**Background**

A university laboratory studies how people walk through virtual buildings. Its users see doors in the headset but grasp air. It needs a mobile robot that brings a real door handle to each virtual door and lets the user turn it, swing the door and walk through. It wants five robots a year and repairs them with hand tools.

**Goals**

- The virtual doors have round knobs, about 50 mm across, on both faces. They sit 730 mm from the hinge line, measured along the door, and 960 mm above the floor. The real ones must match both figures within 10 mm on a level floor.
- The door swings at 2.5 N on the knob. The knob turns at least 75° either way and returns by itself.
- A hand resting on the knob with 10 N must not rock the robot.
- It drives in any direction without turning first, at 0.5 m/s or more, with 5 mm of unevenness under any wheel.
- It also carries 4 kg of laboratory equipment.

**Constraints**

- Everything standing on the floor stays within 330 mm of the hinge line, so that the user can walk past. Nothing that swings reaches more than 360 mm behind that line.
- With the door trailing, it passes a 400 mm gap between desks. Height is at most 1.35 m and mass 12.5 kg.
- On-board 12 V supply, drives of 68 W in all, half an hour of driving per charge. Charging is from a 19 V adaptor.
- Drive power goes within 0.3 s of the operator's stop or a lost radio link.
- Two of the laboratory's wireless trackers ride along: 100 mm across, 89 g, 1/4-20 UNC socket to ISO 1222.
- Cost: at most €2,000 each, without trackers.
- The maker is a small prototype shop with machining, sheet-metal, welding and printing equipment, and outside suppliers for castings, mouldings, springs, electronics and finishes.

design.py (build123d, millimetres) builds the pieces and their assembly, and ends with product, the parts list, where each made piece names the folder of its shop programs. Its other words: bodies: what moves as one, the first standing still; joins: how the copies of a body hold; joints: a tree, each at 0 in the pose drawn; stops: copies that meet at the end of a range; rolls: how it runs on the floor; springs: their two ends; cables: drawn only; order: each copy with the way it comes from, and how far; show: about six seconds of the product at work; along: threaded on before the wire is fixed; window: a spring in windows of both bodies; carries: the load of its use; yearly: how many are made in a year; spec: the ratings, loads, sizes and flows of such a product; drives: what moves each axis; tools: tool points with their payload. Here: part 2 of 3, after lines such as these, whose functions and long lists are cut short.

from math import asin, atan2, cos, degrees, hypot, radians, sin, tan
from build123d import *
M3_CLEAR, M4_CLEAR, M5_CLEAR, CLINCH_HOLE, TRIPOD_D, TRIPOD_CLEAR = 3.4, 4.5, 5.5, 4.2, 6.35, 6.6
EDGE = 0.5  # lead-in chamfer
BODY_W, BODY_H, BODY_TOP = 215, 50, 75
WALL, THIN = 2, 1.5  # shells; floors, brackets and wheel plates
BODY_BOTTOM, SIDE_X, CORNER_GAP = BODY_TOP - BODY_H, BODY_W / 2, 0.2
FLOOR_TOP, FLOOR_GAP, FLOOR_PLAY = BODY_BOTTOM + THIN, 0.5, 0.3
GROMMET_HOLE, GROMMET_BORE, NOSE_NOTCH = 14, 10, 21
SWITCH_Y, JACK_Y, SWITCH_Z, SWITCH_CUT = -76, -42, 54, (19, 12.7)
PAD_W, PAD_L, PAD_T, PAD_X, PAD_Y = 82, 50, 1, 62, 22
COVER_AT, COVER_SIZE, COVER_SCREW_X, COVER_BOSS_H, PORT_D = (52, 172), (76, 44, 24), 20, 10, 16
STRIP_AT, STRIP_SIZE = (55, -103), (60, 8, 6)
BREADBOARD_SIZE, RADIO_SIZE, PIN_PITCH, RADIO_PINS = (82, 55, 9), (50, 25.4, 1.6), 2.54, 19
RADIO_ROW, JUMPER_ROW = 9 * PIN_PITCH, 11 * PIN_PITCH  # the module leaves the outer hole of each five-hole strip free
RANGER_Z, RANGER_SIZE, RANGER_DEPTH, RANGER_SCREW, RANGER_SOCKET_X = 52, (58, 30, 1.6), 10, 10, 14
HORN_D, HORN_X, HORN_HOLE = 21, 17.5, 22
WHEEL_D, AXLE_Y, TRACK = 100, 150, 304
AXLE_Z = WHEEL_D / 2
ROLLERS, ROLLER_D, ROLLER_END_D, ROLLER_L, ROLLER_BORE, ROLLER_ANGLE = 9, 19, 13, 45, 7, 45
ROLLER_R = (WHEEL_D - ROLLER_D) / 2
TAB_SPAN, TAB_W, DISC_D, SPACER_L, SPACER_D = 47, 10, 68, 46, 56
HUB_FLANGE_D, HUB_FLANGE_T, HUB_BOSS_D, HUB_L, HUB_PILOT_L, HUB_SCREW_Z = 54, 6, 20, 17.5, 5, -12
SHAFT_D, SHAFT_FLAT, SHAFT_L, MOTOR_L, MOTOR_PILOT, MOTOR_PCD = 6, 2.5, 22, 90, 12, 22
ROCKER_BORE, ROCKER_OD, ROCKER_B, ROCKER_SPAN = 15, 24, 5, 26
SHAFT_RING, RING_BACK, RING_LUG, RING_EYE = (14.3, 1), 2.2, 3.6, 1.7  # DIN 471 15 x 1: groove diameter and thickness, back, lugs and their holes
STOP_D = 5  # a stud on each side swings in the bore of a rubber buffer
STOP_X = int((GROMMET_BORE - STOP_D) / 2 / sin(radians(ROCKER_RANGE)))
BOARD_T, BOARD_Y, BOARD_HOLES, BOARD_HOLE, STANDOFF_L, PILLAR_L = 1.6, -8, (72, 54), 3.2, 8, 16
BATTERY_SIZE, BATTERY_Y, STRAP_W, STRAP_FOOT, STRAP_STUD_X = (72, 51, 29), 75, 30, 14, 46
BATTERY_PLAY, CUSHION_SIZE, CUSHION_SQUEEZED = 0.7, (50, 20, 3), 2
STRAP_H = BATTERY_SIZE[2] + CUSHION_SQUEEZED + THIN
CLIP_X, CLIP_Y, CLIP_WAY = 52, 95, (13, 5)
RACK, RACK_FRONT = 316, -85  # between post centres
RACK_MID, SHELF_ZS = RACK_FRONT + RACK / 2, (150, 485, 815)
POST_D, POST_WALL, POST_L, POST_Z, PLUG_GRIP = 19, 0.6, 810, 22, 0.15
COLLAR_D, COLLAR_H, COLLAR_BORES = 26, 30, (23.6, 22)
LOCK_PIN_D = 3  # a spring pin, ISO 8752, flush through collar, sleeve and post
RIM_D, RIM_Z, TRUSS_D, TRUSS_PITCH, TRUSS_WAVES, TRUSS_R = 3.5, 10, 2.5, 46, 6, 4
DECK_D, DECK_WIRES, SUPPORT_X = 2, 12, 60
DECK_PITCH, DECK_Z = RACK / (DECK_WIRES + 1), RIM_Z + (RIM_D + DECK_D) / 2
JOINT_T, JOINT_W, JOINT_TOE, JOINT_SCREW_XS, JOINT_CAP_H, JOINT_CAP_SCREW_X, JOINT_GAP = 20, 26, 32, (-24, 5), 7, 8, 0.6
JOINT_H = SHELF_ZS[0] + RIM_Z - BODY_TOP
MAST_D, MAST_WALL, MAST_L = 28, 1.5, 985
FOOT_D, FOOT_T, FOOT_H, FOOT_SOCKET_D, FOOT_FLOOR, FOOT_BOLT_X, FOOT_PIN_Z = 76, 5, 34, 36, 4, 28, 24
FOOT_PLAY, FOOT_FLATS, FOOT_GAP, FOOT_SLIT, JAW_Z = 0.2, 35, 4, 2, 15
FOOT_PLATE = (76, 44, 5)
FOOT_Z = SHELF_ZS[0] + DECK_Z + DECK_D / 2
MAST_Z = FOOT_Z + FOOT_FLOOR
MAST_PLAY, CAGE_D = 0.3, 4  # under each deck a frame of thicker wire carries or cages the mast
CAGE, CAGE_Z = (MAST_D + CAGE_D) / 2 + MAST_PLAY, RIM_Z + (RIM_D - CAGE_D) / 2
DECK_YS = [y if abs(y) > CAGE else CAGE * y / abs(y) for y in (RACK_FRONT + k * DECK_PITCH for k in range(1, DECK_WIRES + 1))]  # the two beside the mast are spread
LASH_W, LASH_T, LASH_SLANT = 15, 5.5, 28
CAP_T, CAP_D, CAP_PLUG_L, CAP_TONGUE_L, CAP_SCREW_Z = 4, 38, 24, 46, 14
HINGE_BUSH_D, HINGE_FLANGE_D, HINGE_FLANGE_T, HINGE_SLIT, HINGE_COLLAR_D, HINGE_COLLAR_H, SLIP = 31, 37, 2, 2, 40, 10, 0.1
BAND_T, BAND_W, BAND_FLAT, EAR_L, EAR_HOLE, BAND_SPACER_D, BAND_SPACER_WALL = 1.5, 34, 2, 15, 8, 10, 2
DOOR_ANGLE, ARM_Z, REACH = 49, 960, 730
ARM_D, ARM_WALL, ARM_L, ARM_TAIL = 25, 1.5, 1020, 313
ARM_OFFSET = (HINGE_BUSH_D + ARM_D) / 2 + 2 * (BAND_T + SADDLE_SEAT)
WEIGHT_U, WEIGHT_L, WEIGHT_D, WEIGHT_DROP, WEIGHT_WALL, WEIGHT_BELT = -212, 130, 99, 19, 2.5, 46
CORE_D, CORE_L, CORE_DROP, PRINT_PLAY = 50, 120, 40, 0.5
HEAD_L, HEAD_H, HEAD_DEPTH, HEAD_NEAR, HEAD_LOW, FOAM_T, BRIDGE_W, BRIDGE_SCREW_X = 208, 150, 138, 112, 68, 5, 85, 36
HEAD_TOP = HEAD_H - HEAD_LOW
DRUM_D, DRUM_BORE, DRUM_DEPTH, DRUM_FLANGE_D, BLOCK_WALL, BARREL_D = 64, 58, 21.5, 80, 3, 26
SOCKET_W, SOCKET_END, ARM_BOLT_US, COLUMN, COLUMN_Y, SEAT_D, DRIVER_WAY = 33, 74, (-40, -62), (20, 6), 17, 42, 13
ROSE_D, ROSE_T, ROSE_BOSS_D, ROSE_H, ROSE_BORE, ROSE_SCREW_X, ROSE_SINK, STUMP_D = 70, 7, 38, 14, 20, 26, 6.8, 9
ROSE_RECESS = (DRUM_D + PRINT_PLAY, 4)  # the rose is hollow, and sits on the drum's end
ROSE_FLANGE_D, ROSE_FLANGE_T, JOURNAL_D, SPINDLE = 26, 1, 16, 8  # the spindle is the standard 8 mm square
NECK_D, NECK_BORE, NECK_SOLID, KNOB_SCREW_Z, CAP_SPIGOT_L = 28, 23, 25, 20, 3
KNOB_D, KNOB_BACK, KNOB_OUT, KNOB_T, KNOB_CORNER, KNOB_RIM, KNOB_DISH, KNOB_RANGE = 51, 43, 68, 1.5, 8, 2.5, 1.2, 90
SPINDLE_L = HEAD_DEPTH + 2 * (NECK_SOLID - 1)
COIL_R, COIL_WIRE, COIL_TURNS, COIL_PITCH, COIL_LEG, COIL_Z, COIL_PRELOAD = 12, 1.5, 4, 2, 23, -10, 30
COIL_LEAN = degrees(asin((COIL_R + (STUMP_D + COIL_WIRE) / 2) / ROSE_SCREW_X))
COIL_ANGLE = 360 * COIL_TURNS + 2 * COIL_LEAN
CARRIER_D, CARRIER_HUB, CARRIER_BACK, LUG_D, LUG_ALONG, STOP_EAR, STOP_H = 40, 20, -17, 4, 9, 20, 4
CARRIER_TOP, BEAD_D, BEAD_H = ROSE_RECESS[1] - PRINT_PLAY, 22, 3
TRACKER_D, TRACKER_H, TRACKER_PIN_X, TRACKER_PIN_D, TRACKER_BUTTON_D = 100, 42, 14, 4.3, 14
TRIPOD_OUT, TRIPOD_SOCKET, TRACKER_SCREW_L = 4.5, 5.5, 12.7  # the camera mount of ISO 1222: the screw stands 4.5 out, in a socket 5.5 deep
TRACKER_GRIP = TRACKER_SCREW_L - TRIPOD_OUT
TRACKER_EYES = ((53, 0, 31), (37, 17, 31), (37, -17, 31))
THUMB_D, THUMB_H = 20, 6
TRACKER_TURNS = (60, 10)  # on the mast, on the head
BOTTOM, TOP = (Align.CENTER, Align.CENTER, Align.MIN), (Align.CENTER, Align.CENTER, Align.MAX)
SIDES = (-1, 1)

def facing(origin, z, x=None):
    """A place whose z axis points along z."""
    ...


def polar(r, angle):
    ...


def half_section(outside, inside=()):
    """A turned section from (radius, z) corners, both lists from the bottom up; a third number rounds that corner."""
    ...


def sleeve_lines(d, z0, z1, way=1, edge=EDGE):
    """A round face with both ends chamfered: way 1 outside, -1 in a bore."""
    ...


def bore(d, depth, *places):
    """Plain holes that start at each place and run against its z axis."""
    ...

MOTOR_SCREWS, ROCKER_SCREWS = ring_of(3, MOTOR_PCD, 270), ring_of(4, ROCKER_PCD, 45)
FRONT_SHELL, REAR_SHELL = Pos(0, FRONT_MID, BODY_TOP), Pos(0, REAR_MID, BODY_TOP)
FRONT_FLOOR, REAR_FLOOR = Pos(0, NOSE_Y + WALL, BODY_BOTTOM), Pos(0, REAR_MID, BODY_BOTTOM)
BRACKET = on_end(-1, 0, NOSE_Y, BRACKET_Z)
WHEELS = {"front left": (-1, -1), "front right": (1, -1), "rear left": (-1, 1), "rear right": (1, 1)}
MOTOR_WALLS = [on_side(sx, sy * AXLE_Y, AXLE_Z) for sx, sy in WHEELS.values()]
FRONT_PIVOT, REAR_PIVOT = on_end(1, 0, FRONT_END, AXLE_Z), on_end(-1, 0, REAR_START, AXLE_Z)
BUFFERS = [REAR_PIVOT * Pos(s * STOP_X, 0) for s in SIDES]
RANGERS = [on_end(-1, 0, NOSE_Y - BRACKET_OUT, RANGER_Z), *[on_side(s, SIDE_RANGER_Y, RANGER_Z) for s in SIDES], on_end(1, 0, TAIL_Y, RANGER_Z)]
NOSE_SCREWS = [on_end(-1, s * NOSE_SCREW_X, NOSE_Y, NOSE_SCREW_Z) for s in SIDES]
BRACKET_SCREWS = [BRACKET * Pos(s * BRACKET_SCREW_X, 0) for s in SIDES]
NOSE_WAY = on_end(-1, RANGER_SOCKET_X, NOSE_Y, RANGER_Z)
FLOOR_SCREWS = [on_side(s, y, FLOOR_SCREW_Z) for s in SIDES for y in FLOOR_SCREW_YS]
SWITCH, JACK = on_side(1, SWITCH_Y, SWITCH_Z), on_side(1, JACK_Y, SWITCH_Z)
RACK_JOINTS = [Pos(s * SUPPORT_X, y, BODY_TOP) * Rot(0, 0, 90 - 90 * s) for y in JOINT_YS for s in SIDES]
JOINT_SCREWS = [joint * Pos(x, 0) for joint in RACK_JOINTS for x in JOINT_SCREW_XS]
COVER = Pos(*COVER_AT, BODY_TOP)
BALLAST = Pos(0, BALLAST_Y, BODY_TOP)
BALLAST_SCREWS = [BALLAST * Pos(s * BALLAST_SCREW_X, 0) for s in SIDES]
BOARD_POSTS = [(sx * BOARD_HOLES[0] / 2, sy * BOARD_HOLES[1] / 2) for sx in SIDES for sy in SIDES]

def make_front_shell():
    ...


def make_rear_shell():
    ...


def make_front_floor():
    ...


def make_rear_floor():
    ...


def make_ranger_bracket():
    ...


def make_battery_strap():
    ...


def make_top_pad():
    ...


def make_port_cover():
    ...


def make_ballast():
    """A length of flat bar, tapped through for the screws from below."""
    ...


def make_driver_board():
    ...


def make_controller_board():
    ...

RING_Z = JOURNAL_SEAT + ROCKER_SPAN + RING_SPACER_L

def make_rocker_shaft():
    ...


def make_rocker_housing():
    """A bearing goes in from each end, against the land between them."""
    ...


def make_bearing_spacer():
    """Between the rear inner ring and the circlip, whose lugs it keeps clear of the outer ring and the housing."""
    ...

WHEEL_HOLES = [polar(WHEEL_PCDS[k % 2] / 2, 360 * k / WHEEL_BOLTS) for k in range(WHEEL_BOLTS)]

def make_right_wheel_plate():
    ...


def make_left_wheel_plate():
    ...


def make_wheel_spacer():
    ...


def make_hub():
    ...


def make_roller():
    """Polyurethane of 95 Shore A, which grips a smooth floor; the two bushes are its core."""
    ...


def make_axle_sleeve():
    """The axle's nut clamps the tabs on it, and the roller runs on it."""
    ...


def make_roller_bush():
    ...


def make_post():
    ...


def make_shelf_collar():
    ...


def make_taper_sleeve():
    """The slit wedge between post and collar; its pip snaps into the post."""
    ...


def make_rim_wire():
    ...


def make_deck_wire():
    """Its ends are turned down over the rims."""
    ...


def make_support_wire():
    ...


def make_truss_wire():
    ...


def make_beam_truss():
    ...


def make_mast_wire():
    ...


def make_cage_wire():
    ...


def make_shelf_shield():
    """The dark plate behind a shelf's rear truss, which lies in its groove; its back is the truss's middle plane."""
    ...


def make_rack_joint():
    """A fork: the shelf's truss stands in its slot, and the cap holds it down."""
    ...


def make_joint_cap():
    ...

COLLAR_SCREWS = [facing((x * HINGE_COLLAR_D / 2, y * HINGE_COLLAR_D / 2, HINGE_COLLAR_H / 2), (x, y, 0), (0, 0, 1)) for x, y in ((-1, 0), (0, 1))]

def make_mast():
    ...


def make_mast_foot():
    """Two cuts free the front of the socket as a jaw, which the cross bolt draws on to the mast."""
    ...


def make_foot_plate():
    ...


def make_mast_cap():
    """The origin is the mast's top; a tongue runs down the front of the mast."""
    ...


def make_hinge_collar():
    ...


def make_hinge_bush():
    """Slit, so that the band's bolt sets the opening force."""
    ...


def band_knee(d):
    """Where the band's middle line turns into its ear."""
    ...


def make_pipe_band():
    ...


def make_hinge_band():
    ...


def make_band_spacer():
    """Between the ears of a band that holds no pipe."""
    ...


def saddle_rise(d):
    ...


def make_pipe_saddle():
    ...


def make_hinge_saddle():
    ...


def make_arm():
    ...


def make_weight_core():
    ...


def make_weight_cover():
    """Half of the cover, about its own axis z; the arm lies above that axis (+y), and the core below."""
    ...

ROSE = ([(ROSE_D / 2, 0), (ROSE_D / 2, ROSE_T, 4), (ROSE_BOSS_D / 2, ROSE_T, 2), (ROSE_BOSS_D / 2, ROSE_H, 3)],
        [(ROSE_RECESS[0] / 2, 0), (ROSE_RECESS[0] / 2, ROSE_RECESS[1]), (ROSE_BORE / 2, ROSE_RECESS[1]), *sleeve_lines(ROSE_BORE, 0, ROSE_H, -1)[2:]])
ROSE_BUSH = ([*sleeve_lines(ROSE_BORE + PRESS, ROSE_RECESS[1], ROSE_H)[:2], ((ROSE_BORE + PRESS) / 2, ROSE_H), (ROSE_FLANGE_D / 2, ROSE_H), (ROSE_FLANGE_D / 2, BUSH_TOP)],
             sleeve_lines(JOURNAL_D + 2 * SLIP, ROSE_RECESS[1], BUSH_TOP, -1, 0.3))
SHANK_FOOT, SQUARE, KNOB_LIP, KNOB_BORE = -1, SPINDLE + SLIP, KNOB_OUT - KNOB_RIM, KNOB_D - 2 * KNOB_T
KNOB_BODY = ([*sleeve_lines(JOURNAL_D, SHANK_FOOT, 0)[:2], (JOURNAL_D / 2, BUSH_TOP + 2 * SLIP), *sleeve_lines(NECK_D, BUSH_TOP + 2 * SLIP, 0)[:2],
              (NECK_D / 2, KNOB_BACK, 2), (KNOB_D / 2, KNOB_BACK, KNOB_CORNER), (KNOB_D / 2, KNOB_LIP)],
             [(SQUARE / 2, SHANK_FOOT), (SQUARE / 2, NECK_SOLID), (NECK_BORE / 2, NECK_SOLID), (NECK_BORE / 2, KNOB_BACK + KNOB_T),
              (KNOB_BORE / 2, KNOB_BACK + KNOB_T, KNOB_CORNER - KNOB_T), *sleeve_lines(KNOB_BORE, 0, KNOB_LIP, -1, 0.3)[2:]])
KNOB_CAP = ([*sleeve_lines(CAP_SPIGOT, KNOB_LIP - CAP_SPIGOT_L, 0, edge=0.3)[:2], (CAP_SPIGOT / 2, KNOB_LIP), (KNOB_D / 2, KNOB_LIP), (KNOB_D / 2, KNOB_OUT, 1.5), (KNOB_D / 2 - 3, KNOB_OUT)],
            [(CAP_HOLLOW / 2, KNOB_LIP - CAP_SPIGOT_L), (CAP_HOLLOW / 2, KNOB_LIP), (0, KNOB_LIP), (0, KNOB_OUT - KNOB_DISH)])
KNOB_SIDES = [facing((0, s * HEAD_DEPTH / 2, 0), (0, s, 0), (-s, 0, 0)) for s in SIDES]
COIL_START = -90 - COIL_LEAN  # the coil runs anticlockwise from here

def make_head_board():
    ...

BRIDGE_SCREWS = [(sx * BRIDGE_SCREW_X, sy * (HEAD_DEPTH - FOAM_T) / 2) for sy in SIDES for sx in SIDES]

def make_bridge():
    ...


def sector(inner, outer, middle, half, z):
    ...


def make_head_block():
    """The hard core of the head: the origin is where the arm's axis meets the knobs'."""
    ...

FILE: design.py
def make_rose():
    with BuildPart() as rose:
        revolve(half_section(*ROSE), Axis.Z)
        with Locations(*[(s * ROSE_SCREW_X, 0, ROSE_T) for s in SIDES]):
            CounterSinkHole(M3_CLEAR / 2, ROSE_SINK / 2, counter_sink_angle=90)
    return rose.part


def make_rose_bush():
    with BuildPart() as bush:
        revolve(half_section(*ROSE_BUSH), Axis.Z)
    return bush.part


def make_knob_body():
    """Shank, neck and bowl in one, hollow and of plated aluminium, so that the 2 kg weight balances the head."""
    with BuildPart() as knob:
        revolve(half_section(*KNOB_BODY), Axis.Z)
        Box(SQUARE, SQUARE, 2 * KNOB_BACK, mode=Mode.SUBTRACT)
        bore(4, NECK_D / 2, facing((0, -NECK_D / 2, KNOB_SCREW_Z), (0, -1, 0)))
    return knob.part


def make_knob_cap():
    with BuildPart() as cap:
        revolve(half_section(*KNOB_CAP), Axis.Z)
    return cap.part


def make_spindle():
    with BuildPart() as spindle:
        Box(SPINDLE, SPINDLE, SPINDLE_L)
    return spindle.part


def leg_point(side, along, outward=0):
    """A point by the spring's leg on that side, which leaves the coil at a tangent."""
    (x, y), (dx, dy) = polar(COIL_R + outward, COIL_LEAN - 90), polar(along, COIL_LEAN)
    return side * (x + dx), y + dy


def make_spring_carrier():
    """The coil slips over the hub's bead, and its legs then press it on to the hub, between bead and disc. The knob's shank stands in the hub's end."""
    hub, foot, bead, socket = CARRIER_HUB / 2, PRINT_PLAY - DRUM_DEPTH, CARRIER_TOP - BEAD_H, SHANK_FOOT - PRINT_PLAY
    with BuildPart() as carrier:
        revolve(half_section([(hub, foot), (hub, bead), (BEAD_D / 2, bead), *sleeve_lines(BEAD_D, bead, CARRIER_TOP)[2:]],
                             [(0, foot), (0, socket), ((JOURNAL_D + PRINT_PLAY) / 2, socket), *sleeve_lines(JOURNAL_D + PRINT_PLAY, socket, CARRIER_TOP, -1)[2:]]), Axis.Z)
        with Locations((0, 0, CARRIER_BACK)):
            Cylinder(CARRIER_D / 2, COIL_Z - 1 - CARRIER_BACK, align=BOTTOM)
        with BuildSketch(Plane.XY.offset(CARRIER_BACK)):  # one curved wall, whose ends drive the spring's legs
            x, y = leg_point(1, LUG_ALONG, (COIL_WIRE + LUG_D) / 2)
            SlotArc(Edge.make_three_point_arc((-x, y), (0, -hypot(x, y)), (x, y)), LUG_D)
        extrude(amount=CARRIER_TOP - CARRIER_BACK)
        extrude(sector(CARRIER_HUB / 2 - 1, CARRIER_D / 2, -90, STOP_EAR, CARRIER_BACK), -STOP_H)
        Box(SPINDLE + 0.3, SPINDLE + 0.3, 4 * DRUM_DEPTH, mode=Mode.SUBTRACT)
    return carrier.part


def coil_path():
    with BuildLine() as path:
        coil = Helix(COIL_PITCH, COIL_PITCH * COIL_ANGLE / 360, COIL_R, center=(0, 0, COIL_Z), mode=Mode.PRIVATE).rotate(Axis.Z, COIL_START)
        add(coil)
        Line((*leg_point(-1, COIL_LEG), COIL_Z), coil @ 0)
        Line(coil @ 1, (*leg_point(1, COIL_LEG), (coil @ 1).Z))
    return path.wire()


def make_knob_spring():
    path = coil_path()
    with BuildPart() as spring:
        with BuildSketch(Plane(path @ 0, z_dir=path % 0)):
            Circle(COIL_WIRE / 2)
        sweep(path=path)
    return spring.part


# ================================================================ bought parts
def screw(d, length, head, key):
    """Shank toward -z; head is its outline from the bearing face up."""
    with BuildPart() as part:
        revolve(half_section([(0.38 * d, -length), (d / 2, 0.12 * d - length), *head]), Axis.Z)
        with BuildSketch(Plane.XY.offset(head[-1][1])):
            RegularPolygon(key / 2, 6, major_radius=False)
        extrude(amount=-0.4 * d, mode=Mode.SUBTRACT)
    return part.part


def cap_screw(d, length):  # ISO 4762
    r, key = {3: (2.75, 2.5), 4: (3.5, 3), 5: (4.25, 4), TRIPOD_D: (4.75, 4.76)}[d]
    return screw(d, length, [(d / 2, 0), (r, 0), (r, 0.9 * d), (r - 0.1 * d, d)], key)


def button_screw(d, length):  # ISO 7380
    r, h = 0.95 * d, 0.55 * d
    return screw(d, length, [(d / 2, 0), (r, 0), (r, 0.15 * h), (0.9 * r, 0.42 * h), (0.7 * r, 0.76 * h), (0.44 * r, h)], {3: 2, 4: 2.5}[d])


def sunk_screw(d, length):  # ISO 10642
    return screw(d, length, [(d / 2, -0.62 * d), (1.12 * d, 0)], 2)


def set_screw(d, length):  # ISO 4026
    return screw(d, length, [(d / 2, 0)], d / 2)


def tapping_screw(d, length):
    with BuildPart() as part:
        revolve(half_section([(0.1 * d, -length), (d / 2, 0.8 * d - length), (d / 2, 0), (0.95 * d, 0), (0.95 * d, 0.48 * d), (0.62 * d, 0.83 * d)]), Axis.Z)
        with Locations((0, 0, 0.83 * d)), PolarLocations(0, 2, angular_range=180):
            Box(d, 0.2 * d, 0.45 * d, align=TOP, mode=Mode.SUBTRACT)
    return part.part


def hexagon(across, height):
    with BuildSketch(mode=Mode.PRIVATE) as flats:
        RegularPolygon(across / 2, 6, major_radius=False)
    extrude(flats.sketch, height)


def lock_nut(d):  # ISO 10511
    across, flats, height = {3: (5.5, 2.4, 4), 4: (7, 3.2, 5), 5: (8, 4.7, 6.2)}[d]
    with BuildPart() as nut:
        hexagon(across, flats)
        with Locations((0, 0, flats)):
            Cone(0.47 * across, 0.4 * across, height - flats, align=BOTTOM)
        bore(d, height, (0, 0, height))
    return nut.part


def thin_nut(d, across, height):  # ISO 4035
    with BuildPart() as nut:
        hexagon(across, height)
        bore(d, height, (0, 0, height))
    return nut.part


def round_part(*outline, hole=0):
    """A plain turned standard part from its (radius, z) outline."""
    with BuildPart() as part:
        revolve(half_section(outline, [(hole / 2, outline[0][1]), (hole / 2, outline[-1][1])]), Axis.Z)
    return part.part


def tube_plug(d, wall, head_d, head_h, hole=0, length=16):
    """Its ribs press into the tube's bore."""
    r = d / 2 - wall + PLUG_GRIP
    ribs = [corner for z in range(-length, 0, 4) for corner in ((r - 1, z), (r, z + 1.5), (r, z + 2), (r - 1, z + 2))]
    return round_part(*ribs, (r - 1, 0), (head_d / 2, 0), (head_d / 2, head_h, 0.7 * head_h), hole=hole)


def ring(outer, inner, z0, z1):
    return round_part((outer / 2, z0), (outer / 2, z1), hole=inner)


def thumb_screw():
    r = TRIPOD_D / 2
    return round_part((r - EDGE, -TRACKER_SCREW_L), (r, EDGE - TRACKER_SCREW_L), (r, 0), *sleeve_lines(THUMB_D, 0, THUMB_H))


def circlip():  # DIN 471
    r, t = SHAFT_RING[0] / 2, SHAFT_RING[1]
    with BuildPart() as clip:
        with Locations((-0.4, 0)):
            Cylinder(r + RING_BACK - 0.4, t, align=BOTTOM)
        extrude(sector(r, r + RING_LUG, 0, 30, 0), t)
        bore(2 * r, t, (0, 0, t))
        bore(RING_EYE, t, *[(*polar(r + RING_LUG / 2, s * 18), t) for s in SIDES])
        Box(2 * r, 2, t, align=(Align.MIN, Align.CENTER, Align.MIN), mode=Mode.SUBTRACT)
    return clip.part


def spring_pin():  # ISO 8752
    with BuildPart() as pin:
        revolve(half_section(sleeve_lines(LOCK_PIN_D + 0.05, -COLLAR_D / 2, COLLAR_D / 2, edge=0.3), [(0.9, -COLLAR_D / 2), (0.9, COLLAR_D / 2)]), Axis.Z)
        Box(LOCK_PIN_D, 0.3, COLLAR_D, align=(Align.MIN, Align.CENTER, Align.CENTER), mode=Mode.SUBTRACT)
    return pin.part


def pillar():
    with BuildPart() as part:
        hexagon(5.5, PILLAR_L)
        Cylinder(1.5, 6, align=TOP)
        bore(3, 7, (0, 0, PILLAR_L))
    return part.part


def gearmotor():
    """Planetary head, coreless motor and encoder; the face lies on z = 0."""
    with BuildPart() as case:
        revolve(half_section([(11, -MOTOR_L), (12, 1 - MOTOR_L), (12, -80), (11.5, -80), (11.5, -38), (15, -38), (15, 0), (MOTOR_PILOT / 2, 0), (MOTOR_PILOT / 2, WALL)]), Axis.Z)
        bore(SHAFT_D + 0.04, 16 + WALL, (0, 0, WALL))
        bore(3, 6, *MOTOR_SCREWS)
    return case.part


def motor_shaft():
    with BuildPart() as shaft:
        revolve(half_section(sleeve_lines(SHAFT_D - 0.02, -16, SHAFT_L)), Axis.Z)
        with Locations((-SHAFT_FLAT, 0, 5)):
            Box(SHAFT_D, SHAFT_D, SHAFT_L, align=(Align.MAX, Align.CENTER, Align.MIN), mode=Mode.SUBTRACT)
    return shaft.part


def ranger_board():
    with BuildPart() as board:
        Box(*RANGER_SIZE, align=TOP)
        with Locations(*[(s * RANGER_SOCKET_X, 0, -RANGER_SIZE[2]) for s in SIDES]):
            Box(10, 5, 4, align=TOP)  # keyed sockets of the bus, in and out
        bore(BOARD_HOLE, RANGER_SIZE[2], *[(0, s * RANGER_SCREW) for s in SIDES])
    return board.part


def ranger_horn():
    with BuildPart() as horn:
        Cylinder(HORN_D / 2, RANGER_DEPTH + 1, align=BOTTOM)
        bore(HORN_D - 4, 1, (0, 0, RANGER_DEPTH + 1))
    return horn.part


def battery():
    with BuildPart() as pack:
        Box(*BATTERY_SIZE, align=BOTTOM)
        fillet(pack.edges().filter_by(Axis.Y), 7)
        fillet([e for end in pack.faces().filter_by(Axis.Y) for e in end.edges()], 2)
    return pack.part


def grommet():
    r = GROMMET_HOLE / 2
    return round_part((r - 0.5, -WALL - 1.5), (r + 0.8, -WALL - 0.5), (r + 0.8, -WALL), (r, -WALL), (r, 0), (r + 2, 0), (r + 2, 1.5, 0.7), hole=GROMMET_BORE)


def cable_clip():
    width, height = CLIP_WAY
    with BuildPart() as clip:
        Box(width + 6, 14, 2, align=BOTTOM)
        Box(width + 3, 8, height + 3.5, align=BOTTOM)
        with Locations((0, 0, 2)):
            Box(width, 8, height, align=BOTTOM, mode=Mode.SUBTRACT)
    return clip.part


def rocker_switch():
    with BuildPart() as switch:
        Box(21, 15, 2, align=BOTTOM)
        Box(*SWITCH_CUT, 11, align=TOP)
        with Locations(*[(s * 3.5, 0, -11) for s in SIDES]):
            Box(0.8, 4.8, 6, align=TOP)
        with BuildSketch(Plane.XZ):
            Polygon((-8.3, 2), (8.3, 2), (8.3, 5), (-8.3, 3), align=None)
        extrude(amount=5, both=True)
    return switch.part


def charge_jack():
    with BuildPart() as jack:
        revolve(half_section([(3.25, -13), (3.25, -8), (4, -8), (4, 0), (5, 0), (5, 2)]), Axis.Z)
        bore(5.7, 10, (0, 0, 2))
    return jack.part


def breadboard():
    with BuildPart() as board:
        Box(*BREADBOARD_SIZE, align=BOTTOM)
        with Locations((0, 0, BREADBOARD_SIZE[2])):
            Box(BREADBOARD_SIZE[0], 2.5, 2, align=TOP, mode=Mode.SUBTRACT)
            for row in (RADIO_ROW, JUMPER_ROW):
                with GridLocations(PIN_PITCH, row, RADIO_PINS, 2):
                    Box(0.6, 0.6, 6, align=TOP, mode=Mode.SUBTRACT)
    return board.part


def radio_module():
    with BuildPart() as module:
        with GridLocations(PIN_PITCH, RADIO_ROW, RADIO_PINS, 2):
            Box(0.64, 0.64, 5, align=TOP)
        with GridLocations(0, RADIO_ROW, 1, 2):
            Box(RADIO_PINS * PIN_PITCH, 2.5, 2.5, align=BOTTOM)
        with Locations((0, 0, 2.5)):
            Box(*RADIO_SIZE, align=BOTTOM)
        with Locations((9, 0, 4.1)):
            Box(18, 16, 3.2, align=BOTTOM)
        with Locations((-23, 0, 4.1)):
            Box(6, 8, 3, align=BOTTOM)
    return module.part


def socket_strip():
    with BuildPart() as strip:
        Box(*STRIP_SIZE, align=BOTTOM)
        with Locations((0, 0, STRIP_SIZE[2])), GridLocations(5.08, 0, 11, 1):
            Box(1.2, 1.2, 4, align=TOP, mode=Mode.SUBTRACT)
    return strip.part


def mast_strap():
    """Wound aslant round the mast and the wires that cage it."""
    with BuildPart() as strap:
        Cylinder(MAST_D / 2 + LASH_T, 3 * MAST_D)
        Box(3 * MAST_D, 3 * MAST_D, LASH_W, rotation=(0, -LASH_SLANT, 0), mode=Mode.INTERSECT)
        Cylinder(MAST_D / 2, 3 * MAST_D, mode=Mode.SUBTRACT)
        with Locations(*[(0, s * CAGE) for s in SIDES]):
            Cylinder(DECK_D / 2 + 0.02, 3 * MAST_D, rotation=(0, 90, 0), mode=Mode.SUBTRACT)
        with Locations(*[Rot(0, 0, 90 * k) * Pos(0, CAGE, CAGE_Z - DECK_Z) for k in range(4)]):
            Cylinder(CAGE_D / 2 + 0.02, 3 * MAST_D, rotation=(0, 90, 0), mode=Mode.SUBTRACT)
    return strap.part


def tracker():
    """A bowl with three horns, on a 1/4-20 UNC socket."""
    with BuildPart() as horn:
        for z, r, thick, wide in ((5, 19, 11, 14), (15, 27, 12, 15), (26, 35, 11, 13), (36, TRACKER_D / 2 - 10.5, 9.5, 11), (TRACKER_H, TRACKER_D / 2 - 10.5, 5, 6.5)):
            with BuildSketch(Plane.XY.offset(z)):
                with Locations((r, 0)):
                    Ellipse(thick, wide)
        loft()
        with Locations(*TRACKER_EYES):  # dimples over its light sensors
            Sphere(6, mode=Mode.SUBTRACT)
    with BuildPart() as body:
        revolve(half_section([(28, 0, 3), (36, 12, 4), (23, 20, 15)]), Axis.Z)
        with PolarLocations(0, 3):
            add(horn.part)
        with BuildSketch(Plane.XY.offset(20)):  # the gap round its button
            Circle(TRACKER_BUTTON_D / 2)
            Circle(TRACKER_BUTTON_D / 2 - 0.8, mode=Mode.SUBTRACT)
        extrude(amount=-0.8, mode=Mode.SUBTRACT)
        bore(TRIPOD_D, TRIPOD_SOCKET, facing((0, 0, 0), (0, 0, -1)))
        bore(TRACKER_PIN_D + PRINT_PLAY, 4, facing((TRACKER_PIN_X, 0, 0), (0, 0, -1)))
    return body.part


# ================================================================ places of the copies
FLIP, ACROSS = Rot(180, 0, 0), Rot(0, 0, 90)


def behind(place, depth):
    """The far face of something that deep, looking the other way."""
    return place * Pos(0, 0, -depth) * FLIP


WHEEL_AT = [facing((sx * TRACK / 2, sy * AXLE_Y, AXLE_Z), (sx, 0, 0), (0, 0, -1)) for sx, sy in WHEELS.values()]
WHEEL_HANDS = [-sx * sy for sx, sy in WHEELS.values()]  # like hands on the diagonals
HUBS = [wheel * Pos(0, 0, -SPACER_L / 2 - THIN) for wheel in WHEEL_AT]
ROLLER_AT = [wheel * Rot(0, 0, 360 * k / ROLLERS) * Pos(ROLLER_R, 0, 0) * Rot(-hand * ROLLER_ANGLE, 0, 0) for wheel, hand in zip(WHEEL_AT, WHEEL_HANDS) for k in range(ROLLERS)]
JOURNAL, HOUSING = FRONT_PIVOT * Pos(0, 0, -WALL), behind(REAR_PIVOT, WALL)
BEARINGS = [HOUSING, HOUSING * Pos(0, 0, ROCKER_SPAN - ROCKER_B)]
CLINCH_NUTS = [*[behind(p, WALL + THIN) for p in NOSE_SCREWS + BRACKET_SCREWS], *[behind(p, WALL + FLOOR_PLAY + THIN) for p in FLOOR_SCREWS]]
# The boards hang under the top, parts downward, so that every plug and the fuse lie open once the floor is off.
BOARDS = Pos(0, BOARD_Y, BODY_TOP) * Rot(0, 180, 0)
DRIVER, CONTROLLER = (BOARDS * Pos(0, 0, z) for z in (STANDOFF_L, STANDOFF_L + BOARD_T + PILLAR_L))
CLIPS = [Pos(s * CLIP_X, CLIP_Y, BODY_TOP - WALL) * FLIP for s in SIDES]
RANGER_POSTS = [ranger * Pos(0, s * RANGER_SCREW) for ranger in RANGERS for s in SIDES]
POSTS = [(sx * RACK / 2, RACK_MID + sy * RACK / 2) for sy in SIDES for sx in SIDES]
POST_AT = [Pos(x, y) * Rot(0, 0, degrees(atan2(-x, y - RACK_MID))) for x, y in POSTS]  # y points out of the corner
LOCK_PINS = [post * facing((0, 0, z), (0, 1, 0), (0, 0, 1)) for z in SHELF_ZS for post in POST_AT]
COLLARS = [post * Pos(0, 0, z) * (FLIP if z == SHELF_ZS[0] else Pos()) for z in SHELF_ZS for post in POST_AT]  # the lowest shelf carries the posts, so its tapers open upward
SHELF_SIDES = [Pos(0, RACK_MID, z) * Rot(0, 0, 90 * k) * Pos(0, -RACK / 2) for z in SHELF_ZS for k in range(4)]
SUPPORT_ZS = [*[z + RIM_Z for z in SHELF_ZS], *[z - RIM_Z for z in SHELF_ZS[:2]]]
CAP_SCREWS = [joint * Pos(s * JOINT_CAP_SCREW_X, 0, JOINT_H) for joint in RACK_JOINTS for s in SIDES]
FOOT_PLATE_Z, MAST_TOP = FOOT_Z - DECK_D - CAGE_D - FOOT_PLATE[2], Pos(0, 0, MAST_Z + MAST_L)
HINGE_Z = ARM_Z - BAND_W / 2 - HINGE_FLANGE_T
DOOR = Pos(0, 0, ARM_Z) * Rot(0, 0, DOOR_ANGLE)
ARM = DOOR * Pos(0, ARM_OFFSET)
HEAD = ARM * Pos(REACH, 0)
KNOBS = [HEAD * side for side in KNOB_SIDES]
TRACKERS = [seat * Rot(0, 0, turn) for seat, turn in zip((MAST_TOP * Pos(0, 0, CAP_T), HEAD * Pos(0, 0, HEAD_TOP + FOAM_T)), TRACKER_TURNS)]
# Each right-angle clamp is two saddles back to back; these are the places of their backs.
HINGE_BACK = DOOR * facing((0, saddle_rise(HINGE_BUSH_D), 0), (0, -1, 0), (1, 0, 0))
RETAINER_BACKS = [ARM * facing((WEIGHT_U + s * (WEIGHT_L + BAND_W) / 2, 0, -saddle_rise(ARM_D)), (0, 0, -1), (s, 0, 0)) for s in SIDES]
CROSSED = Rot(0, 0, 90) * FLIP
PIPE_SADDLES = [HINGE_BACK * CROSSED, *[back * turn for back in RETAINER_BACKS for turn in (CROSSED, Pos())]]


def cradled(back, d):
    return back * Pos(0, 0, saddle_rise(d)) * Rot(90, 0, 0)


BANDS = [(cradled(HINGE_BACK, HINGE_BUSH_D), HINGE_BUSH_D), *[(cradled(back, ARM_D), ARM_D) for back in PIPE_SADDLES]]
EAR_SPANS = [2 * band_knee(d)[1] + BAND_T for place, d in BANDS]
BAND_BOLTS = [place * facing((band_knee(d)[0] + EAR_HOLE, span / 2, 0), (0, 1, 0), (1, 0, 0)) for (place, d), span in zip(BANDS, EAR_SPANS)]
FOOT_PIN = facing((0, -FOOT_FLATS / 2, FOOT_Z + FOOT_PIN_Z), (0, -1, 0))
ARM_BOLTS = [HEAD * Pos(u, 0, SOCKET_W / 2) for u in ARM_BOLT_US]

if __name__ == "__main__":
    m3x6, m3x8, m3_nut, m3_clinch = button_screw(3, 6), button_screw(3, 8), lock_nut(3), round_part((2.1, -0.9), (2.1, 0), (3.15, 0), (3.15, 1.5), hole=3)
    m4x8, m4x55, m4x40, m4_nut, m5_nut = button_screw(4, 8), cap_screw(4, 55), cap_screw(4, 40), lock_nut(4), lock_nut(5)
    m3x12, axle, rose_screw, tripod_screw = cap_screw(3, 12), cap_screw(3, 55), sunk_screw(3, 8), cap_screw(TRIPOD_D, TRACKER_SCREW_L)
    m4x6_set, m4x8_set, m4x10_set, cover_screw, bridge_screw = set_screw(4, 6), set_screw(4, 8), set_screw(4, 10), tapping_screw(2.9, 9.5), tapping_screw(2.2, 13)
    m3_insert, m4_insert, board_standoff, ranger_standoff = ring(4, 3, -5, 0), ring(5, 4, -6, 0), ring(CLINCH_HOLE, 3, 0, STANDOFF_L), ring(CLINCH_HOLE, 3, 0, RANGER_DEPTH)
    strap_stud, board_pillar, inner_ring, outer_ring = ring(3, 0, 0, 10), pillar(), ring(17.9, ROCKER_BORE, 0, ROCKER_B), ring(ROCKER_OD, 18, 0, ROCKER_B)
    motor, shaft, ranger, horn, lashing, vive = gearmotor(), motor_shaft(), ranger_board(), ranger_horn(), mast_strap(), tracker()
    post_cap, post_insert, arm_plug = tube_plug(POST_D, POST_WALL, POST_D + 2, 5, length=12), tube_plug(POST_D, POST_WALL, POST_D, 2, 8), tube_plug(ARM_D, ARM_WALL, ARM_D, 1.5)
    post_foot = round_part((12, -11, 1.5), (12, -5, 2), (7, -2), (4, -2), (4, 18))
    hub, spacer, right_plate, left_plate, roller, bush = make_hub(), make_wheel_spacer(), make_right_wheel_plate(), make_left_wheel_plate(), make_roller(), make_roller_bush()
    post, collar, sleeve, rim, truss, deck, support = make_post(), make_shelf_collar(), make_taper_sleeve(), make_rim_wire(), make_truss_wire(), make_deck_wire(), make_support_wire()
    pad, rack_joint, joint_cap, pipe_band, pipe_saddle, weight_cover = make_top_pad(), make_rack_joint(), make_joint_cap(), make_pipe_band(), make_pipe_saddle(), make_weight_cover()
    head_board, rose, rose_bush, knob_body, knob_cap = make_head_board(), make_rose(), make_rose_bush(), make_knob_body(), make_knob_cap()
    rubber_ring, stop_stud, lock_pin, shield = grommet(), ring(STOP_D, 0, 0, 12), spring_pin(), make_shelf_shield()
    carrier, spring, axle_sleeve, band_spacer, clip = make_spring_carrier(), make_knob_spring(), make_axle_sleeve(), make_band_spacer(), cable_clip()
    beam_truss, mast_wire, cage_wire, m5x16, m5x25 = make_beam_truss(), make_mast_wire(), make_cage_wire(), cap_screw(5, 16), cap_screw(5, 25)
    plate_at = lambda hand: [wheel * turn * Pos(0, 0, SPACER_L / 2) for wheel, h in zip(WHEEL_AT, WHEEL_HANDS) if h == hand for turn in (FLIP, Pos())]

    assembly = Compound(children=[
        REAR_SHELL * make_rear_shell(),  # Rear shell-1
        FRONT_SHELL * make_front_shell(),  # Front shell-1
        REAR_FLOOR * make_rear_floor(),  # Rear floor-1
        FRONT_FLOOR * make_front_floor(),  # Front floor-1
        *[p * m3_clinch for p in CLINCH_NUTS],  # Clinch nut
        NOSE_WAY * rubber_ring,  # Grommet-1
        *[p * m3x6 for p in NOSE_SCREWS + FLOOR_SCREWS],  # Floor screw
        BRACKET * make_ranger_bracket(),  # Ranger bracket-1
        *[p * Pos(0, 0, THIN) * m3x8 for p in BRACKET_SCREWS],  # Bracket screw
        *[p * FLIP * ranger_standoff for p in RANGER_POSTS],  # Ranger standoff
        *[p * Pos(0, 0, -RANGER_DEPTH) * ranger for p in RANGERS],  # Ranger board
        *[p * Pos(s * HORN_X, 0, -RANGER_DEPTH) * horn for p in RANGERS for s in SIDES],  # Ranger transducer
        *[behind(p, RANGER_DEPTH + RANGER_SIZE[2]) * m3x6 for p in RANGER_POSTS],  # Ranger screw
        JOURNAL * make_rocker_shaft(),  # Rocker shaft-1
        HOUSING * make_rocker_housing(),  # Rocker housing-1
        *[p * inner_ring for p in BEARINGS],  # Bearing inner ring
        *[p * outer_ring for p in BEARINGS],  # Bearing outer ring
        HOUSING * Pos(0, 0, ROCKER_SPAN) * make_bearing_spacer(),  # Bearing spacer-1
        JOURNAL * Pos(0, 0, RING_Z) * circlip(),  # Shaft circlip-1
        *[wall * Pos(p) * m3x8 for wall in (FRONT_PIVOT, REAR_PIVOT) for p in ROCKER_SCREWS],  # Rocker screw
        *[JOURNAL * Pos(-s * STOP_X, 0) * stop_stud for s in SIDES],  # Stop stud
        *[p * rubber_ring for p in BUFFERS],  # Stop buffer
        *[wall * Pos(0, 0, -WALL) * motor for wall in MOTOR_WALLS],  # Gearmotor
        *[wheel * Pos(0, 0, SIDE_X - WALL - TRACK / 2) * shaft for wheel in WHEEL_AT],  # Gearmotor shaft
        *[wall * Pos(p) * m3x6 for wall in MOTOR_WALLS for p in MOTOR_SCREWS],  # Motor screw
        *[p * hub for p in HUBS],  # Hub
        *[p * facing((-SHAFT_FLAT - 8, 0, HUB_SCREW_Z), (-1, 0, 0)) * m4x8_set for p in HUBS],  # Hub set screw
        *[wheel * Pos(0, 0, -SPACER_L / 2) * spacer for wheel in WHEEL_AT],  # Wheel spacer
        *[p * left_plate for p in plate_at(-1)],  # Left wheel plate
        *[p * right_plate for p in plate_at(1)],  # Right wheel plate
        *[wheel * Pos(*p, SPACER_L / 2 + THIN) * m4x55 for wheel in WHEEL_AT for p in WHEEL_HOLES],  # Wheel screw
        *[p * roller for p in ROLLER_AT],  # Roller
        *[p * turn * Pos(0, 0, ROLLER_L / 2) * bush for p in ROLLER_AT for turn in (Pos(), FLIP)],  # Roller bush
        *[p * Pos(0, 0, -TAB_SPAN / 2) * axle_sleeve for p in ROLLER_AT],  # Axle sleeve
        *[behind(p, TAB_SPAN / 2 + THIN) * axle for p in ROLLER_AT],  # Roller axle
        *[p * Pos(0, 0, TAB_SPAN / 2 + THIN) * m3_nut for p in ROLLER_AT],  # Axle nut
        *[BOARDS * Pos(p) * board_standoff for p in BOARD_POSTS],  # Board standoff
        DRIVER * make_driver_board(),  # Driver board-1
        *[DRIVER * Pos(*p, BOARD_T) * board_pillar for p in BOARD_POSTS],  # Board pillar
        CONTROLLER * make_controller_board(),  # Controller board-1
        *[CONTROLLER * Pos(*p, BOARD_T) * m3x6 for p in BOARD_POSTS],  # Board screw
        *[p * clip for p in CLIPS],  # Cable clip
        Pos(0, BATTERY_Y, FLOOR_TOP) * battery(),  # Battery-1
        Pos(0, BATTERY_Y, FLOOR_TOP) * make_battery_strap(),  # Battery strap-1
        Pos(0, BATTERY_Y, FLOOR_TOP + STRAP_H - THIN) * Box(*CUSHION_SIZE, align=TOP),  # Battery cushion-1
        *[Pos(s * STRAP_STUD_X, BATTERY_Y, BODY_BOTTOM) * strap_stud for s in SIDES],  # Strap stud
        *[Pos(s * STRAP_STUD_X, BATTERY_Y, FLOOR_TOP + THIN) * m3_nut for s in SIDES],  # Strap nut
        SWITCH * rocker_switch(),  # Main switch-1
        JACK * charge_jack(),  # Charge socket-1
        behind(JACK, WALL) * thin_nut(8, 13, 4),  # Socket nut-1
        *[Pos(s * PAD_X, PAD_Y, BODY_TOP) * pad for s in SIDES],  # Top pad
        COVER * make_port_cover(),  # Port cover-1
        *[behind(COVER * Pos(s * COVER_SCREW_X, 0), WALL) * cover_screw for s in SIDES],  # Cover screw
        BALLAST * make_ballast(),  # Ballast-1
        *[behind(p, WALL) * m4x8 for p in BALLAST_SCREWS],  # Ballast screw
        Pos(*STRIP_AT, BODY_TOP) * socket_strip(),  # Socket strip-1
        FRONT_SHELL * breadboard(),  # Breadboard-1
        FRONT_SHELL * Pos(0, 0, BREADBOARD_SIZE[2]) * radio_module(),  # Radio module-1
        *[p * rack_joint for p in RACK_JOINTS],  # Rack joint
        *[p * FLIP * m4_insert for p in JOINT_SCREWS],  # Joint insert
        *[behind(p, WALL) * m4x8 for p in JOINT_SCREWS],  # Joint screw
        *[p * Pos(0, 0, JOINT_H) * joint_cap for p in RACK_JOINTS],  # Joint cap
        *[p * Pos(0, 0, -JOINT_GAP) * m3_insert for p in CAP_SCREWS],  # Cap insert
        *[p * Pos(0, 0, JOINT_CAP_H) * m3x12 for p in CAP_SCREWS],  # Cap screw
        *[p * Pos(0, 0, POST_Z) * post for p in POST_AT],  # Post
        *[Pos(*p, POST_Z + POST_L) * post_cap for p in POSTS],  # Post cap
        *[Pos(*p, POST_Z) * FLIP * post_insert for p in POSTS],  # Post insert
        *[Pos(*p, POST_Z) * post_foot for p in POSTS],  # Post foot
        *[p * sleeve for p in COLLARS],  # Taper sleeve
        *[p * collar for p in COLLARS],  # Shelf collar
        *[p * lock_pin for p in LOCK_PINS],  # Lock pin
        *[side * Pos(0, 0, s * RIM_Z) * rim for side in SHELF_SIDES for s in SIDES],  # Rim wire
        *[side * truss for side in SHELF_SIDES],  # Truss wire
        *[side * shield for side in SHELF_SIDES[2::4]],  # Shelf shield
        *[Pos(s * SUPPORT_X, RACK_MID, z) * ACROSS * support for z in SUPPORT_ZS for s in SIDES],  # Support wire

        *[Pos(s * SUPPORT_X, RACK_MID, z) * ACROSS * beam_truss for z in SHELF_ZS[:2] for s in SIDES],  # Beam truss
        *[Pos(0, s * CAGE, z + CAGE_Z) * mast_wire for z in SHELF_ZS for s in SIDES],  # Mast wire
        *[Pos(s * CAGE, 0, z + CAGE_Z) * ACROSS * cage_wire for z in SHELF_ZS[1:] for s in SIDES],  # Cage wire
        *[Pos(0, y, z + DECK_Z) * deck for z in SHELF_ZS for y in DECK_YS],  # Deck wire
        Pos(0, 0, FOOT_Z) * make_mast_foot(),  # Mast foot-1
        Pos(0, 0, FOOT_PLATE_Z) * make_foot_plate(),  # Foot plate-1
        *[Pos(s * FOOT_BOLT_X, 0, FOOT_Z + FOOT_T) * m5x25 for s in SIDES],  # Foot screw
        *[Pos(s * FOOT_BOLT_X, 0, FOOT_PLATE_Z) * FLIP * m5_nut for s in SIDES],  # Foot nut
        Pos(0, 0, MAST_Z) * make_mast(),  # Mast-1
        FOOT_PIN * cap_screw(5, 45),  # Mast bolt-1
        behind(FOOT_PIN, FOOT_FLATS) * m5_nut,  # Mast nut-1
        *[Pos(0, 0, z + DECK_Z) * lashing for z in SHELF_ZS[1:]],  # Mast strap
        MAST_TOP * make_mast_cap(),  # Mast cap-1
        MAST_TOP * facing((0, MAST_D / 2, -CAP_SCREW_Z), (0, 1, 0)) * tapping_screw(2.9, 9.5),  # Mast cap screw-1
        *[p * vive for p in TRACKERS],  # Tracker
        behind(TRACKERS[0], TRACKER_GRIP) * tripod_screw,  # Tracker screw-1
        behind(TRACKERS[1], TRACKER_GRIP) * thumb_screw(),  # Thumb screw-1
        Pos(0, 0, HINGE_Z - HINGE_COLLAR_H) * make_hinge_collar(),  # Hinge collar-1
        *[Pos(0, 0, HINGE_Z - HINGE_COLLAR_H) * p * m4x6_set for p in COLLAR_SCREWS],  # Collar set screw
        DOOR * Pos(0, 0, HINGE_Z - ARM_Z) * Rot(0, 0, 90) * make_hinge_bush(),  # Hinge bush-1
        HINGE_BACK * make_hinge_saddle(),  # Hinge saddle-1
        BANDS[0][0] * make_hinge_band(),  # Hinge band-1
        *[p * pipe_saddle for p in PIPE_SADDLES],  # Pipe saddle
        *[p * pipe_band for p, d in BANDS[1:]],  # Pipe band
        *[p * m5x16 for p in BAND_BOLTS],  # Band bolt
        *[behind(p, BAND_T) * band_spacer for p in BAND_BOLTS[3::2]],  # Band spacer
        *[behind(p, span) * m5_nut for p, span in zip(BAND_BOLTS, EAR_SPANS)],  # Band nut
        ARM * facing((-ARM_TAIL, 0, 0), (1, 0, 0), (0, 1, 0)) * make_arm(),  # Arm-1
        ARM * facing((-ARM_TAIL, 0, 0), (-1, 0, 0)) * arm_plug,  # Arm plug-1
        ARM * facing((WEIGHT_U, 0, -CORE_DROP), (1, 0, 0)) * make_weight_core(),  # Weight core-1
        *[ARM * facing((WEIGHT_U, 0, -WEIGHT_DROP), (s, 0, 0), (0, s, 0)) * weight_cover for s in SIDES],  # Weight cover
        HEAD * make_head_block(),  # Head block-1
        *[p * m4x40 for p in ARM_BOLTS],  # Arm bolt
        *[behind(p, SOCKET_W) * m4_nut for p in ARM_BOLTS],  # Arm nut
        *[HEAD * Pos(0, s * (HEAD_DEPTH - FOAM_T) / 2) * Rot(90, 0, 0) * head_board for s in SIDES],  # Head board
        HEAD * Pos(0, 0, HEAD_TOP) * make_bridge(),  # Bridge-1
        *[HEAD * Pos(*p, HEAD_TOP + FOAM_T) * bridge_screw for p in BRIDGE_SCREWS],  # Bridge screw
        *[p * Pos(s * ROSE_SCREW_X, 0, ROSE_RECESS[1]) * m3_insert for p in KNOBS for s in SIDES],  # Rose insert
        *[p * rose for p in KNOBS],  # Rose
        *[p * rose_bush for p in KNOBS],  # Rose bush
        *[p * Pos(s * ROSE_SCREW_X, 0, ROSE_T) * rose_screw for p in KNOBS for s in SIDES],  # Rose screw
        HEAD * Rot(90, 0, 0) * make_spindle(),  # Spindle-1
        *[p * carrier for p in KNOBS],  # Spring carrier
        *[p * spring for p in KNOBS],  # Knob spring
        *[p * knob_body for p in KNOBS],  # Knob body
        *[p * knob_cap for p in KNOBS],  # Knob cap
        *[p * facing((0, -SPINDLE / 2 - 10, KNOB_SCREW_Z), (0, -1, 0)) * m4x10_set for p in KNOBS],  # Knob set screw
    ])


# ================================================================ the product
def named(piece, *numbers):
    return [f"{piece}-{n}" for n in numbers]


def run_of(piece, count, block=0):
    """The copies of that block, where each block has so many."""
    return named(piece, *range(block * count + 1, (block + 1) * count + 1))


def point(place, x=0, y=0, z=0):
    return [round(v, 3) for v in (place * Pos(x, y, z)).position]


def way(place, x=0, y=0, z=1):
    return [round(v, 5) for v in (place * Pos(x, y, z)).position - place.position]


def put(copies, source=None, travel=30):
    step = {"put": [copies] if isinstance(copies, str) else copies}
    return {**step, "from": source, "travel": travel} if source else step


def put_each(copies, places, travel=15):
    return [put(copy, way(place), travel) for copy, place in zip(copies, places)]


def group(name, steps):
    return {"group": name, "steps": steps}


UP, DOWN, FORE, AFT, LEFT, RIGHT = [0, 0, 1], [0, 0, -1], [0, -1, 0], [0, 1, 0], [-1, 0, 0], [1, 0, 0]
YELLOW, BLACK, WHITE, GOLD = "#f2b600 paint", "black plastic", "white plastic", "#c9a548 yellow zinc steel"
SHEET, BAR, STEEL, TURNED, INOX, ACETAL = "aluminium 5052-H32", "aluminium 6061-T6", "mild steel S235", "free-cutting steel 11SMnPb30", "stainless steel 304", "acetal (POM)"
MADE = {
    "Rear shell": (SHEET, YELLOW), "Front shell": (SHEET, YELLOW), "Rear floor": (SHEET, YELLOW), "Front floor": (SHEET, YELLOW), "Ranger bracket": (SHEET, YELLOW),
    "Battery strap": (SHEET, "aluminium"), "Top pad": ("rubber", "black rubber"), "Port cover": ("PA12", "#9fdc78 plastic"), "Ballast": (STEEL, "blackened steel"),
    "Driver board": ("FR4", BLACK), "Controller board": ("FR4", BLACK),
    "Rocker shaft": (TURNED, "blackened steel"), "Rocker housing": (BAR, "#202020 anodised aluminium"), "Bearing spacer": (BAR, "aluminium"),
    "Hub": (BAR, "aluminium"), "Wheel spacer": ("PA6", BLACK), "Left wheel plate": (SHEET, "aluminium"), "Right wheel plate": (SHEET, "aluminium"),
    "Axle sleeve": (INOX, "stainless steel"), "Roller": ("TPU", "black rubber"), "Roller bush": (ACETAL, BLACK),
    "Rack joint": ("PETG", WHITE), "Joint cap": ("PETG", WHITE), "Post": (STEEL, "chrome"), "Taper sleeve": ("PA12", BLACK), "Shelf collar": (STEEL, "chrome"),
    "Rim wire": (STEEL, "chrome"), "Truss wire": (STEEL, "chrome"), "Support wire": (STEEL, "chrome"), "Deck wire": (STEEL, "chrome"),
    "Beam truss": (STEEL, "chrome"), "Mast wire": (STEEL, "chrome"), "Cage wire": (STEEL, "chrome"), "Shelf shield": ("PA12", BLACK), "Band spacer": (STEEL, GOLD),
    "Mast foot": (BAR, "aluminium"), "Foot plate": (SHEET, "aluminium"), "Mast": ("aluminium 6063-T6", "#8b9092 anodised aluminium"), "Mast cap": ("PA12", BLACK),
    "Hinge collar": (BAR, "#161616 anodised aluminium"), "Hinge bush": (ACETAL, BLACK),
    "Hinge saddle": ("steel DC01", GOLD), "Hinge band": ("steel DC01", GOLD), "Pipe saddle": ("steel DC01", GOLD), "Pipe band": ("steel DC01", GOLD),
    "Arm": ("aluminium 6063-T6", "aluminium"), "Weight core": (STEEL, "blackened steel"), "Weight cover": ("PA12", BLACK),
    "Head block": ("PA12", WHITE), "Head board": ("foam", WHITE), "Bridge": ("foam", WHITE),  # rigid polystyrene board, not a soft foam
    "Rose": (BAR, "chrome"), "Rose bush": (ACETAL, BLACK), "Spindle": (BAR, "aluminium"), "Spring carrier": ("PA12", WHITE), "Knob spring": ("spring steel", "steel"),
    "Knob body": (BAR, "chrome"), "Knob cap": (BAR, "chrome"),
}
PLATED = {"Wheel screw": "ISO4762 M4x55 with thread lock", "Roller axle": "ISO4762 M3x55", "Floor screw": "ISO7380 M3x6 with thread lock",
          "Bracket screw": "ISO7380 M3x8 with thread lock", "Foot screw": "ISO4762 M5x25", "Rose screw": "ISO10642 M3x8"}
STANDARD = {
    "Clinch nut": "CLINCH M3", "Ranger standoff": "STANDOFF M3x10", "Ranger screw": "ISO7380 M3x6",
    "Bearing inner ring": "BEARING 6802", "Bearing outer ring": "BEARING 6802", "Rocker screw": "ISO7380 M3x8 with thread lock", "Stop stud": "STUD M5x12", "Motor screw": "ISO7380 M3x6 with thread lock",
    "Hub set screw": "ISO4026 M4x8 with thread lock", "Axle nut": "ISO10511 M3",
    "Board standoff": "STANDOFF M3x8", "Board screw": "ISO7380 M3x6", "Strap stud": "STUD M3x10", "Strap nut": "ISO10511 M3",
    "Charge socket": "JACK 5.5x2.1", "Socket nut": "ISO4035 M8x1", "Cover screw": "TAPPING 2.9x9.5", "Ballast screw": "ISO7380 M4x8 with thread lock",
    "Joint insert": "INSERT M4x6", "Joint screw": "ISO7380 M4x8 with nylon patch", "Cap insert": "INSERT M3x5", "Cap screw": "ISO4762 M3x12 with nylon patch",  # liquid thread lock would crack the PETG
    "Foot nut": "ISO7040 M5", "Mast nut": "ISO7040 M5", "Mast cap screw": "TAPPING 2.9x9.5", "Collar set screw": "ISO4026 M4x6 with thread lock",
    "Arm bolt": "ISO4762 M4x40", "Arm nut": "ISO10511 M4", "Bridge screw": "TAPPING 2.2x13", "Rose insert": "INSERT M3x5", "Knob set screw": "ISO4026 M4x10 with thread lock",
}


def thread(male, d, pitch, z0, z1, at=(0, 0)):
    return {"male": male, "d": d, "pitch": pitch, "from": [*at, z0], "to": [*at, z1]}


GEARMOTOR = "DC gear motor 12 V 17 W, coreless, 50:1, with optical encoder 12 CPR"
RANGER = "ultrasonic ranger module 5 V, I2C bus"
UNITS = {
    "Gearmotor": {"bought": GEARMOTOR, "finish": "steel", "material": "steel", "grams": 165, "threads": [thread(False, 3, 0.5, 0, -6, p) for p in MOTOR_SCREWS]},
    "Gearmotor shaft": {"bought": GEARMOTOR, "finish": "steel", "material": "steel", "grams": 10},
    "Ranger board": {"bought": RANGER, "finish": "#a3201a plastic", "material": "FR4", "grams": 10},
    "Ranger transducer": {"bought": RANGER, "finish": BLACK, "material": "ABS", "grams": 3},
    "Shaft circlip": {"bought": "circlip DIN 471 15 x 1", "finish": "blackened steel", "material": "spring steel", "grams": 0.7, "flexible": True},
    "Board pillar": {"bought": "hexagon spacer M3 x 16, male-female", "finish": "brass", "material": "brass", "grams": 3, "threads": [thread(True, 3, 0.5, 0, -6), thread(False, 3, 0.5, PILLAR_L, PILLAR_L - 7)]},
    "Battery": {"bought": "NiMH battery pack 12 V 1.8 Ah, 10 x AA, with lead and keyed, polarised JST VH plug", "finish": "#2c8a3c plastic", "material": "steel", "grams": 285},
    "Battery cushion": {"bought": "self-adhesive foam pad 50 x 20 x 3", "finish": "black rubber", "material": "foam", "grams": 0.4},
    **{name: {"bought": "rubber grommet, 10 mm bore, for a 14 mm hole in 2 mm sheet", "finish": "black rubber", "material": "rubber", "grams": 0.8} for name in ("Grommet", "Stop buffer")},
    "Lock pin": {"bought": "spring pin ISO 8752 3 x 26", "finish": "stainless steel", "material": "stainless spring steel 301", "grams": 0.9},
    "Cable clip": {"bought": "self-adhesive cable clip 13 x 5", "finish": WHITE, "material": "PA6", "grams": 1},
    "Main switch": {"bought": "SWITCH rocker", "finish": "#b01818 plastic"},
    "Socket strip": {"bought": "self-adhesive jumper socket strip, 11 ways", "finish": BLACK, "material": "ABS", "grams": 4},
    "Breadboard": {"bought": "self-adhesive breadboard 82 x 55", "finish": WHITE, "material": "ABS", "grams": 36},
    "Radio module": {"bought": "ESP32 Bluetooth radio module 5 V, NodeMCU-32S, 25.4 wide", "finish": "#26292b plastic", "material": "FR4", "grams": 10},
    "Post cap": {"bought": "ribbed tube plug 19 mm", "finish": BLACK, "material": "HDPE", "grams": 2},
    "Arm plug": {"bought": "ribbed tube plug 25 mm", "finish": "#c8c8c4 plastic", "material": "HDPE", "grams": 3},
    "Post insert": {"bought": "threaded tube insert 19 mm, M8", "finish": BLACK, "material": "PA6", "grams": 4, "threads": [thread(False, 8, 1.25, 2, -16)]},
    "Post foot": {"bought": "levelling foot 24 mm, M8 x 20", "finish": "zinc steel", "material": "steel", "grams": 16, "threads": [thread(True, 8, 1.25, -2, 18)]},
    "Mast strap": {"bought": "hook-and-loop strap 15 x 300", "finish": "black fabric", "material": "fabric", "grams": 4},
    "Mast bolt": {"bought": "ISO4762 M5x45", "finish": GOLD}, "Band bolt": {"bought": "ISO4762 M5x16", "finish": GOLD}, "Band nut": {"bought": "ISO7040 M5", "finish": GOLD},
    "Tracker": {"bought": "VIVE Tracker, wireless, with built-in rechargeable battery", "finish": BLACK, "material": "PC-ABS", "grams": 89, "threads": [thread(False, TRIPOD_D, 1.27, 0, TRIPOD_SOCKET)]},
    "Thumb screw": {"bought": "knurled thumb screw 1/4-20 UNC x 1/2", "finish": "steel", "material": "stainless steel", "grams": 18, "threads": [thread(True, TRIPOD_D, 1.27, 0, -TRACKER_SCREW_L)]},
    "Tracker screw": {"bought": "socket head screw 1/4-20 UNC x 1/2", "finish": "steel", "material": "steel", "grams": 6, "threads": [thread(True, TRIPOD_D, 1.27, 0, -TRACKER_SCREW_L)]},
}
pieces = {**{name: {"folder": name.lower().replace(" ", "_"), "material": material, "finish": finish} for name, (material, finish) in MADE.items()},
          **{name: {"bought": size} for name, size in STANDARD.items()}, **{name: {"bought": size, "finish": "zinc steel"} for name, size in PLATED.items()}, **UNITS}
pieces["Knob spring"]["flexible"] = True


def wheel_plates(w):
    hand = WHEEL_HANDS[w]
    return run_of("Right wheel plate" if hand > 0 else "Left wheel plate", 2, WHEEL_HANDS[:w].count(hand))


def shelf_wires(side):
    """Lower rim, truss and upper rim of one side of a shelf."""
    return f"Rim wire-{2 * side + 1}", f"Truss wire-{side + 1}", f"Rim wire-{2 * side + 2}"


SIDE_POSTS = ((1, 2), (2, 4), (4, 3), (3, 1))  # the collars at the ends of a shelf's front, right, rear and left side
DECKS = [run_of("Deck wire", DECK_WIRES, s) for s in range(3)]
BESIDE_MAST = [k for k, y in enumerate(DECK_YS) if abs(y) <= CAGE]
BEAMS = [(f"Support wire-{n + 6}", f"Beam truss-{n}", f"Support wire-{n}") for n in range(1, 5)]  # two for each of the lower two shelves
CLAMPS = [("Hinge saddle-1", "Hinge band-1", "Pipe saddle-1", "Pipe band-1"), *[(f"Pipe saddle-{n + 1}", f"Pipe band-{n + 1}", f"Pipe saddle-{n}", f"Pipe band-{n}") for n in (2, 4)]]
